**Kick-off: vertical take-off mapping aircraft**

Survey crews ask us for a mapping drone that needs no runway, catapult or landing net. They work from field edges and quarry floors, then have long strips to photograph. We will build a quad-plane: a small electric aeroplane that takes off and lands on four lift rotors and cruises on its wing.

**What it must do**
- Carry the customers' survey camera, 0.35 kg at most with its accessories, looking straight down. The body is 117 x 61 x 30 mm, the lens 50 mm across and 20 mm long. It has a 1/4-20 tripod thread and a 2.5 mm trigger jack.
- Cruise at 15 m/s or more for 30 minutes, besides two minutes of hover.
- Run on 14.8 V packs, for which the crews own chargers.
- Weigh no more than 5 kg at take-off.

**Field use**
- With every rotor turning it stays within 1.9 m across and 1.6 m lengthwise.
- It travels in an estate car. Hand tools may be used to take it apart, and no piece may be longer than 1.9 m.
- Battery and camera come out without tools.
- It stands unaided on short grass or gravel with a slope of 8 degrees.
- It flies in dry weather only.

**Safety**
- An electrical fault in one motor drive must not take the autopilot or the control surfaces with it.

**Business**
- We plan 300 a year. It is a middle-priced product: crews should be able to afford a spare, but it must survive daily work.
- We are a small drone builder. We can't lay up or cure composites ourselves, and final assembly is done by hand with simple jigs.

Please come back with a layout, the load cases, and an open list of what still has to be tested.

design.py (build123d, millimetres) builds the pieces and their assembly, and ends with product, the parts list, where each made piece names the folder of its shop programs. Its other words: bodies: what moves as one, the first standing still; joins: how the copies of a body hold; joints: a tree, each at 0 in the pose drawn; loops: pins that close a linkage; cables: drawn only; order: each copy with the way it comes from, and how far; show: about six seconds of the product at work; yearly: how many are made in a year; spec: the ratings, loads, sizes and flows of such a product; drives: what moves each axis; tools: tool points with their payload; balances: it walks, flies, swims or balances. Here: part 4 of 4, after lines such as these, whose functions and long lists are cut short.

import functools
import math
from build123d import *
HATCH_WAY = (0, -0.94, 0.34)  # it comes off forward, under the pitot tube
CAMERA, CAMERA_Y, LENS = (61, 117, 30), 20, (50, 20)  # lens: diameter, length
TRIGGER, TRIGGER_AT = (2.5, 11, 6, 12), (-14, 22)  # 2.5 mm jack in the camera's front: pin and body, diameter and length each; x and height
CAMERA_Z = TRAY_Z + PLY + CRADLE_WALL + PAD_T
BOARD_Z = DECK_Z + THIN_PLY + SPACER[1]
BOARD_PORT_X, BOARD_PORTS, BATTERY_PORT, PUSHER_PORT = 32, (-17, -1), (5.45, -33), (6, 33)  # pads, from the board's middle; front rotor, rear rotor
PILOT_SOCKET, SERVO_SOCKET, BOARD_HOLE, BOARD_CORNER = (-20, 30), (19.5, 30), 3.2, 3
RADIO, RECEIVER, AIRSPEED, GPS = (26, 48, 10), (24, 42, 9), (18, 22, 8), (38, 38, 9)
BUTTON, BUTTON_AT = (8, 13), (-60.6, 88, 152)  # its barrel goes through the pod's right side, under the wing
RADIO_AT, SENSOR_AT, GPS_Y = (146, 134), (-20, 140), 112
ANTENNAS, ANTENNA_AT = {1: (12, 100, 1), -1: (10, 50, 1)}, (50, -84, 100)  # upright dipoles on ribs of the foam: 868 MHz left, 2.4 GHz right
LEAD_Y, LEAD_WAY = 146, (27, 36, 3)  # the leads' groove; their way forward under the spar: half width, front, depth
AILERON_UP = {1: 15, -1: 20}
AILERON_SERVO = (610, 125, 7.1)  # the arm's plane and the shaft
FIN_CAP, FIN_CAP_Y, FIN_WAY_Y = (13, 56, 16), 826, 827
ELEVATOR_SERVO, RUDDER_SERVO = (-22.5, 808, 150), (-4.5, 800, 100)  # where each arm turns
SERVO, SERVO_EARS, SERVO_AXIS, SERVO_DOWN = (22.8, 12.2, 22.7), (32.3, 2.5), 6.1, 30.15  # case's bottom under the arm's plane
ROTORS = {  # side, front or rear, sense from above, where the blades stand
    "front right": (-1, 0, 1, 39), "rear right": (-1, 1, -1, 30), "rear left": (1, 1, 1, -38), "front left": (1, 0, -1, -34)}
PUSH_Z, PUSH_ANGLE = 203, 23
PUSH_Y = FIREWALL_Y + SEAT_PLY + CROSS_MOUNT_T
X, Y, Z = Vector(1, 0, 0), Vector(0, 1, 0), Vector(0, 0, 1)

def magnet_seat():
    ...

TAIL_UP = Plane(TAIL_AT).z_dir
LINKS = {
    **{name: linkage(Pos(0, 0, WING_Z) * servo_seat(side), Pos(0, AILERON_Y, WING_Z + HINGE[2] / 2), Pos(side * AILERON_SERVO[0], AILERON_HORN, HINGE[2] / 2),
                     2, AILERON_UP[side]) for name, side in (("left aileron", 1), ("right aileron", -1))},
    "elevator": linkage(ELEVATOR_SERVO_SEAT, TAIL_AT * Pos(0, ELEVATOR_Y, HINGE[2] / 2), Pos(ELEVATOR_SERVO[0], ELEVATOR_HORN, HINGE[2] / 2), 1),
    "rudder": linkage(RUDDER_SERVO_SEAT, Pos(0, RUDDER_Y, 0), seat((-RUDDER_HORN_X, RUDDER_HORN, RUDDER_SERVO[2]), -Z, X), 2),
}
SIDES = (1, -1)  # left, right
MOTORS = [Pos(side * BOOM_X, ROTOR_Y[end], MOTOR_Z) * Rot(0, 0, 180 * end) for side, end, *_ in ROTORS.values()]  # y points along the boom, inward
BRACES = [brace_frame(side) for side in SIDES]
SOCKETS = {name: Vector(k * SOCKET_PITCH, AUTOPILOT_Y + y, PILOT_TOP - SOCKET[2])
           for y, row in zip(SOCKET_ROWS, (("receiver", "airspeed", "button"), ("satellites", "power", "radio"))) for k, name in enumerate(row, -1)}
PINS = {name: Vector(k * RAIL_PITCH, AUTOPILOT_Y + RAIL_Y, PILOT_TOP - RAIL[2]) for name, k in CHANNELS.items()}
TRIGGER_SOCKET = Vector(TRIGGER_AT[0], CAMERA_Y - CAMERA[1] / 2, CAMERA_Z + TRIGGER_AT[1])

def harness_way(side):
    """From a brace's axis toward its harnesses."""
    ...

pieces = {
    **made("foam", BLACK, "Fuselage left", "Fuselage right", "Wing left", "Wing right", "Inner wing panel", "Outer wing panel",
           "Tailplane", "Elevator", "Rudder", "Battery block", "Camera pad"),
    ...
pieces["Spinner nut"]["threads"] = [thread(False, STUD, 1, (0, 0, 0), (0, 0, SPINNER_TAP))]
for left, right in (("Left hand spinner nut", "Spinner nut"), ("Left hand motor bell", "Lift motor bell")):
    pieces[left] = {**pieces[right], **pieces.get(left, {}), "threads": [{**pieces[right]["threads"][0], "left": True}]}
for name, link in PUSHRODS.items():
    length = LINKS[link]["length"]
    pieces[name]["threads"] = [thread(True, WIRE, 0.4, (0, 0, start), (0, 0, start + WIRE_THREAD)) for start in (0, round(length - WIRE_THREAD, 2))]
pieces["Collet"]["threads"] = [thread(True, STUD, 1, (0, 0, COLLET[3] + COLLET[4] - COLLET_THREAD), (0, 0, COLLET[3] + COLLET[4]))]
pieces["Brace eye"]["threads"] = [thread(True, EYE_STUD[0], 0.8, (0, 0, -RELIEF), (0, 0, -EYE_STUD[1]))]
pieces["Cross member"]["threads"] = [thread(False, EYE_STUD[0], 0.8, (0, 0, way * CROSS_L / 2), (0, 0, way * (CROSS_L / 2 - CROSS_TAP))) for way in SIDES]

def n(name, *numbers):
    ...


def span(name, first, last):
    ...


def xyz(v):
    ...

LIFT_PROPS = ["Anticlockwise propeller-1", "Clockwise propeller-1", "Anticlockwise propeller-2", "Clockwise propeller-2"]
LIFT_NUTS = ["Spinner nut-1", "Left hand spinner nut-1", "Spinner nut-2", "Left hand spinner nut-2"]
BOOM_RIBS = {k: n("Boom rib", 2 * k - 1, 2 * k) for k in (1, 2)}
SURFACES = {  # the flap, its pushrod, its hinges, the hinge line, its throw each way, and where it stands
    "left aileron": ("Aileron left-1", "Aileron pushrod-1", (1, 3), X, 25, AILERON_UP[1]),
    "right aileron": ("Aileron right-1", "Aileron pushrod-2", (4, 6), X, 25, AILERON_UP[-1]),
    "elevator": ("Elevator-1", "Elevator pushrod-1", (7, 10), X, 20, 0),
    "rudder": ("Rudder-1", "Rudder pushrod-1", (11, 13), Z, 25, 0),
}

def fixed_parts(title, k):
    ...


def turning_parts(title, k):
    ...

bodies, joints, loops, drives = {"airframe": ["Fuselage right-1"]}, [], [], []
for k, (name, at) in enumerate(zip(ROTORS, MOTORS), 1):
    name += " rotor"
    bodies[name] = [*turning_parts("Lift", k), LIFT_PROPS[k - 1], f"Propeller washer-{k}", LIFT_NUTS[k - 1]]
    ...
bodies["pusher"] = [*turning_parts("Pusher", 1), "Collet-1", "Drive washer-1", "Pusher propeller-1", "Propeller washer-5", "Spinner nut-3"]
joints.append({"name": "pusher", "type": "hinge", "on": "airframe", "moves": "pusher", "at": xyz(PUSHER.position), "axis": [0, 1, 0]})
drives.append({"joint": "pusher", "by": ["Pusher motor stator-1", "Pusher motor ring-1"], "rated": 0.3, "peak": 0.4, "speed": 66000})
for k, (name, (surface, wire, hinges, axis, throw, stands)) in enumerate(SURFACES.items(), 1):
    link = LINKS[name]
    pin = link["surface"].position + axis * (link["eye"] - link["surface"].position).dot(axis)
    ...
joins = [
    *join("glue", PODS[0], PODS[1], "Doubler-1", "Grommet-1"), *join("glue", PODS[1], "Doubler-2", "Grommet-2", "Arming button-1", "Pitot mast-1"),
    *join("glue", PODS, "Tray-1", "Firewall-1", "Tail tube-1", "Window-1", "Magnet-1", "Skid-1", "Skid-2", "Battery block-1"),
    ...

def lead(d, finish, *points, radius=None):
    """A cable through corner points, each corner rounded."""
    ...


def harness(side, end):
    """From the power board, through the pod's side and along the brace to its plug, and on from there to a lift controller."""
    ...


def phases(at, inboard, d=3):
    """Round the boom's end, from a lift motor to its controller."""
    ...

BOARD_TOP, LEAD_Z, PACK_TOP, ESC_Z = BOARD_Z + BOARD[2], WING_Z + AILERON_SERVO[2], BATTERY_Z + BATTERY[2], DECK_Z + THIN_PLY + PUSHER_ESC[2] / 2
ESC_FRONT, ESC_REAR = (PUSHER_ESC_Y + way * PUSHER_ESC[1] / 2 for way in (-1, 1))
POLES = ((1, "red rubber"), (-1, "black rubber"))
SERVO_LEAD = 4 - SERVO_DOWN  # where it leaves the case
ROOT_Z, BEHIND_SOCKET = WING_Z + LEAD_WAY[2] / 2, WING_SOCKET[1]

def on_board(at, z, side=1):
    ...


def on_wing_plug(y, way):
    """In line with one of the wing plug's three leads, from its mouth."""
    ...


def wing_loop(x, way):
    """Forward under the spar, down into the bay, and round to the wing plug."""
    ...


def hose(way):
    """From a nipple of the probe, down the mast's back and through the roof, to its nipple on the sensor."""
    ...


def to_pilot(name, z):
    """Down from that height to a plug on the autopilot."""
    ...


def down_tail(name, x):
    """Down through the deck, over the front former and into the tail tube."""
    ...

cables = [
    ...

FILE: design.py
    *(part for side in SIDES for end in (0, 1) for part in harness(side, end)),
    *(wire for at, (side, end, *_) in zip(MOTORS, ROTORS.values()) for wire in phases(at, side * (2 * end - 1))),
    *(lead(3.6, colour, on_board(PUSHER_PORT, BOARD_Z, s), on_board(PUSHER_PORT, 93, s), (6 * s, 92, 93), (6 * s, 120, ESC_Z - 1), (6 * s, ESC_FRONT, ESC_Z - 1))
      for s, colour in POLES),

    *(lead(3.4, "black rubber", (x, ESC_REAR, ESC_Z), (x, 200, ESC_Z), (x, PUSH_Y + 7, 125), (x, PUSH_Y + 7, 170), (x, PUSH_Y + 3.5, PUSH_Z - 17)) for x in (-3.8, 0, 3.8)),
    lead(1.6, "white rubber", (16, ESC_FRONT, ESC_Z), (16, 134, ESC_Z), (16, 134, 144), *to_pilot("pusher", 144)),
    *(lead(2.4, "orange rubber", (s * (AILERON_SERVO[0] + SERVO_LEAD), AILERON_SERVO[1] + SERVO_AXIS, LEAD_Z), (s * (AILERON_SERVO[0] + SERVO_LEAD), LEAD_Y + 1.4, LEAD_Z),
           (s * 52, LEAD_Y + 1.4, LEAD_Z), (s * 38, LEAD_Y + 1.4, ROOT_Z), (s * 23, LEAD_Y + 1.4, ROOT_Z), *wing_loop(s * 23, s)) for s in SIDES),
    lead(2.4, "grey rubber", (12, GPS_Y - GPS[1] / 2, ROOT_Z), *wing_loop(12, 0)),
    *(lead(2.4, "orange rubber", on_wing_plug(BEHIND_SOCKET, s), on_wing_plug(54 - 2 * s, s), (30 + s, 64, 153 + 2 * s), (14 + 4 * s, 92, 158), *to_pilot(name, 158))
      for s, name in zip(SIDES, ("left aileron", "right aileron"))),
    lead(2.4, "orange rubber", *down_tail("elevator", 1.5), (1.5, FIN_WAY_Y, ELEVATOR_SERVO[2] - 35), (1.5, ELEVATOR_SERVO[1], ELEVATOR_SERVO[2] - 19),
         (1.5, ELEVATOR_SERVO[1], ELEVATOR_SERVO[2] - SERVO_AXIS)),
    lead(2.4, "orange rubber", *down_tail("rudder", -1.5), (-1.5, FIN_WAY_Y, RUDDER_SERVO[2] + SERVO_LEAD), (-1.5, RUDDER_SERVO[1] + SERVO_AXIS, RUDDER_SERVO[2] + SERVO_LEAD)),
    lead(2.4, "grey rubber", on_wing_plug(BEHIND_SOCKET, 0), on_wing_plug(24, 0), (-4, 20, 145), (-13, 50, 145), *to_pilot("satellites", 145)),
    *(lead(2, "grey rubber", (s * 38, RADIO_AT[0] - size[1] / 2, RADIO_AT[1]), (s * 38, 104, RADIO_AT[1]), (s * 38, SOCKETS[name].Y, 142), *to_pilot(name, 142))
      for s, size, name in ((1, RADIO, "radio"), (-1, RECEIVER, "receiver"))),
    *(lead(1.4, "black rubber", (s * 41, RADIO_AT[0] - size[1] / 2, 125.5), (s * 41, -55, 125.5), (s * 48.2, ANTENNA_AT[1], 120), (s * 48.2, *ANTENNA_AT[1:]))
      for s, size in ((1, RADIO), (-1, RECEIVER))),
    lead(2, "grey rubber", (-39.5, SENSOR_AT[0] + AIRSPEED[1] / 2, SENSOR_AT[1]), (-39.5, 4, SENSOR_AT[1]), (0, 40, SENSOR_AT[1]), *to_pilot("airspeed", SENSOR_AT[1])),
    lead(2, "grey rubber", Vector(BUTTON_AT) + X * BUTTON[1], (-30, *BUTTON_AT[1:]), *to_pilot("button", 155)),
    lead(2.6, "red rubber", on_board(PILOT_SOCKET, BOARD_TOP), on_board(PILOT_SOCKET, 149), *to_pilot("power", 149)),
    *(lead(2, "white rubber", on_board((x, SERVO_SOCKET[1]), BOARD_TOP), on_board((x, SERVO_SOCKET[1]), 147), (x, 80, 147), *to_pilot(f"lift {k}", 149))
      for k, x in enumerate((SERVO_SOCKET[0] + 2.4 * step for step in range(-1, 3)), 1)),
    lead(1.6, "black rubber", TRIGGER_SOCKET - Y * TRIGGER[3], TRIGGER_SOCKET - Y * (TRIGGER[3] + 8), (TRIGGER_SOCKET.X, TRIGGER_SOCKET.Y - TRIGGER[3] - 8, 95),
         (-14, 134, 95), (-14, 134, 144), *to_pilot("camera", 144)),
    # total and static pressure
    hose(1), hose(-1),
]


# ---------------------------------------------------------------- order of assembly
def put(copies, way=None, travel=30, **more):
    step = {"put": [copies] if isinstance(copies, str) else list(copies), **more}
    return step if way is None else {**step, "from": xyz(way), "travel": travel}


def group(name, way, travel, *steps, **more):
    """Built aside, then put in as one."""
    return [{"group": name, "steps": list(steps)}, put("@" + name, way, travel, **more)]


def hinge_steps(first, last, way):
    return [put([f"Hinge leaf-{k}", f"Hinge flap-{k}"], way, 15) for k in range(first, last + 1)]


def servo_step(k, way):
    return put([f"Servo-{k}", f"Servo arm-{k}"], way, 40)


def pushrod_steps(k):
    """The clevises are screwed on, set to length and locked; their forks go over arm and horn, and the pins are pressed in."""
    name, link = list(LINKS.items())[k - 1]
    ends = [put(f"{part}-{i}", link["along"] * way, 12) for i, way in ((2 * k - 1, -1), (2 * k, 1)) for part in ("Clevis nut", "Clevis")]
    return [*group(f"{name} rod", link["lever"], 15, put(SURFACES[name][1]), *ends), put(n("Clevis pin", 2 * k - 1, 2 * k), link["out"], 8)]


def rotor_steps(k):
    return [put(f"Boom plug-{k}", -Plane(MOTORS[k - 1]).y_dir, 65), put(f"Motor plate-{k}", Z), put(f"Under plate-{k}", -Z), put(f"Plate bolt-{k}", Z, 35), put(f"Plate nut-{k}", -Z, 10),
            put(fixed_parts("Lift", k) + turning_parts("Lift", k), Z), put(n("Motor screw", 2 * k - 1, 2 * k), -Z), put(n("Long motor screw", 2 * k - 1, 2 * k), -Z),
            put(f"Lift controller-{k}", -Z), put(n("Controller tie", 2 * k - 1, 2 * k), in_place="tied")]


def boom_steps(k, side, rotors):
    _, head, along, bolt = BRACES[k - 1]
    return [
        *group(f"boom {k}", -Z, 60, put(f"Boom-{k}"), put(f"Saddle-{2 * k - 1}", -Y, 400), put(f"Saddle-{2 * k}", Y, 340),
               put(n("Slot grommet", 2 * k - 1, 2 * k), -Z, 10), put(f"Boom sleeve-{k}", X * side, 20),
               put(f"Brace eye-{2 * k}", X * -side), put(f"Eye washer-{k}", X * side, 12), put(f"Eye nut-{k}", X * side, 12),
               *(step for r in rotors for step in rotor_steps(r))),
        put(span("Saddle screw", 4 * k - 3, 4 * k), -Z, 30),
        *group(f"inner eye {k}", X * side, 30, put(f"Brace eye-{2 * k - 1}"), put(f"Eye shim-{k}", X * -side)),
        *group(f"brace {k}", -along, 24, put(f"Brace-{k}"), put(f"Brace fork-{2 * k - 1}", -along), put(f"Brace fork-{2 * k}", along),
               turn={"at": xyz(head), "axis": xyz(bolt), "angle": 10 * side}),
        *(step for i, way in ((2 * k - 1, bolt), (2 * k, -bolt)) for step in (put(f"Brace bolt-{i}", way, 21), put(f"Brace nut-{i}", -way, 7))),
        *(put(plug, harness_way(side), 10) for plug in n("Harness plug", 2 * k - 1, 2 * k)),
        put([f"Brace tie-{k}", *n("Plug wrap", 2 * k - 1, 2 * k)], in_place="tied")]


order = [
    put("Fuselage right-1"), put("Receiver antenna-1", X, 10),
    *group("frame", X, 150,
           put("Doubler-2"), put(["Receiver-1", "Airspeed sensor-1"], X),
           *group("tray", X, 30, put("Tray-1"), put(n("Blind nut", 1, 2), -Z, 10), put("Battery pad-1", Z)), put(n("Former", 1, 2), X),
           *group("deck", X, 30, put("Deck-1"), put(n("Blind nut", 3, 4), -Z, 10), put(n("Spacer", 1, 2), Z, 10),
                  put(span("Damper", 1, 4), Z, 10), put("Autopilot plate-1", Z, 10), put("Autopilot-1", Z), put("Pusher controller-1", Z)),
           *group("left doubler", X, 30, put("Doubler-1"), put(["Telemetry radio-1", "Wing socket-1"], -X)),
           put(["Cross member-1", "Cross rod-1"], X, 140), put("Tail tube-1", Y, 90),
           # the servos' leads are laid in the open half of the fin, and drawn through the straight tube while the frame is still open
           put("Fin socket-1", Y), put("Fin spar-1", Z),
           *group("fin cap", Z, 20, put("Fin cap-1"), put(n("Insert", 1, 2), TAIL_UP, 10)),
           put("Fin right-1", -X), servo_step(3, -X), servo_step(4, -X), *hinge_steps(11, 13, X),
           put(span("Signal plug", 1, len(SOCKETS)), Z, 10), *(put(plug, Z, 10) for plug in span("Servo plug", 1, len(PINS))),
           put("Fin left-1", X), put("Front wing seat-1", Z),
           *group("rear seat", Z, 30, put("Rear wing seat-1"), put(n("Wing nut plate", 1, 2), -Z, 10))),
    *group("firewall", X, 60, put("Firewall-1"), put(span("Blind nut", 5, 8), -Y, 10)),
    put(["Window-1", "Magnet-1", "Battery block-1"], X, 70),
    *group("left half", X, 90, put("Fuselage left-1"), put("Telemetry antenna-1", -X, 10)),
    put(n("Skid", 1, 2), -Z), put("Grommet-1", X, 15), put(["Grommet-2", "Arming button-1"], -X, 15),
    # the board is built and tested with its harnesses, and goes in through the hatch; its screws go in through the wing's opening
    *group("board", None, 0, put("Power board-1"), put("Main socket-1", Z, 10), put("Backup socket-1", Z, 10), path=[[0, -90, 0], [0, 0, 110]]), put(n("Board screw", 1, 2), Z, 110),
    *group("mast", Z, 30, put("Pitot mast-1"), put("Pitot tube-1", Y, 110)),
    *group("rudder", Y, 30, put("Rudder-1"), put("Horn-4", -X)), *pushrod_steps(4),
    *group("tailplane", TAIL_UP, 40, put("Tailplane-1"), put("Tailplane strip-1", -TAIL_UP), put("Tail fairing-1", TAIL_UP), *hinge_steps(7, 10, -TAIL_UP),
           put("Elevator-1", TAIL_UP), put("Horn-3", -TAIL_UP)),
    put(n("Tail screw", 1, 2), TAIL_UP, 20), *pushrod_steps(3),
    *group("pusher motor", Y, 40, put(fixed_parts("Pusher", 1) + turning_parts("Pusher", 1)), put("Cross mount-1", -Y), put(span("Pusher screw", 1, 4), -Y, 10)),
    put(span("Firewall screw", 1, 4), Y, 60),
    *group("wing", None, 0,
           put("Wing left-1"), put("Wing right-1", -X),
           *group("spar", -Z, 40, put("Wing spar-1"), put("Root rib-1", X, 480), put("Root rib-2", -X, 480),
                  *(put(rib, X * side, 140) for k, side in enumerate(SIDES, 1) for rib in BOOM_RIBS[k])),
           put(n("Wing strip", 1, 2), -Z), put(n("Wing bush", 1, 2), Z),
           *(step for k in (1, 2) for step in group(f"backing {k}", -Z, 30, put(f"Backing plate-{k}"), put(span("Blind nut", 5 + 4 * k, 8 + 4 * k), Z, 10))),
           servo_step(1, -Z), servo_step(2, -Z), put([*n("Inner wing panel", 1, 2), *n("Outer wing panel", 1, 2), "Satellite receiver-1"], -Z),
           *hinge_steps(1, 6, -Z),
           *(step for k, name in enumerate(("left aileron", "right aileron"), 1)
             for step in (put(SURFACES[name][0], Plane(LINKS[name]["surface"]).y_dir), put(f"Horn-{k}", -Plane(LINKS[name]["surface"]).z_dir))),
           *pushrod_steps(1), *pushrod_steps(2),
           path=[[0, -8, 0], [0, 0, 70]]),
    put(n("Wing screw", 1, 2), Z, 25), put("Wing plug-1", path=[[0, -50, 0], [0, 0, 70]]),
    *boom_steps(1, 1, (3, 4)), *boom_steps(2, -1, (1, 2)),
    *group("camera", None, 0, put("Camera cradle-1"), put("Camera pad-1", Z), put("Camera-1", Z, 50), put("Tripod screw-1", X, 15),
           path=[[0, -30, 0], [0, -45, 20], [0, -82, 0], [0, 0, 127], [0, -200, 0]]),
    put(n("Cradle screw", 1, 2), Z, 15), put("Trigger plug-1", -Y, 15),
    put("Battery-1", path=[[0, 14, 1], [0, 0, 125], [0, -200, 0]]), put("Backup pack-1", Z),
    put(["Battery strap-1", "Front strap-1"], in_place="tied"), put("Backup plug-1", -Y, 15), put("Main plug-1", -Y, 15),
    put("Collet-1", Y), put("Drive washer-1", Y, 40), put("Pusher propeller-1", Y), put("Propeller washer-5", Y), put("Spinner nut-3", Y),
    put(LIFT_PROPS, Z), put(span("Propeller washer", 1, 4), Z), put(LIFT_NUTS, Z),
    *group("hatch", HATCH_WAY, 120, put("Hatch-1"), put("Magnet-2", -Plane(magnet_seat()).z_dir, 10), put("Hatch grip-1", -Y, 35)),
]


def flight(lift, push, roll, pitch, yaw, seconds):
    """Turns of the rotors so far, and the control surfaces in degrees from neutral."""
    move = {f"{name} rotor": 360 * lift * sense for name, (_, _, sense, _) in ROTORS.items()}
    move |= {"pusher": 360 * push, "left aileron": roll - AILERON_UP[1], "right aileron": -roll - AILERON_UP[-1], "elevator": pitch, "rudder": yaw}
    return {"move": move, "seconds": seconds, "steady": True}


product = {
    "name": "VTOL mapping aircraft",
    "yearly": 300,
    "pieces": pieces,
    "bodies": bodies,
    "joins": joins,
    "joints": joints,
    "loops": loops,
    "drives": drives,
    "tools": [{"on": "Camera cradle-1", "at": [0, CAMERA_Y, CAMERA_Z], "payload_kg": 0.35}],
    "balances": True,
    "cables": cables,
    "order": order,
    "show": [flight(3, 0, 0, 0, 0, 1.4), flight(5, 2, 0, 18, 0, 1), flight(5, 5, 24, -18, 24, 1.2), flight(5, 8, -24, 10, -24, 1.2), flight(8, 9, 0, 0, 0, 1.4)],
    "spec": {"grams": 4040, "size": [1700, None, None], "volts": 14.8, "watts": 710,
             "loads": [*({"on": f"Motor plate-{k}", "newtons": 24, "way": [0, 0, 1]} for k in range(1, 5)), {"on": "Cross mount-1", "newtons": 19, "way": [0, -1, 0]}]},
}
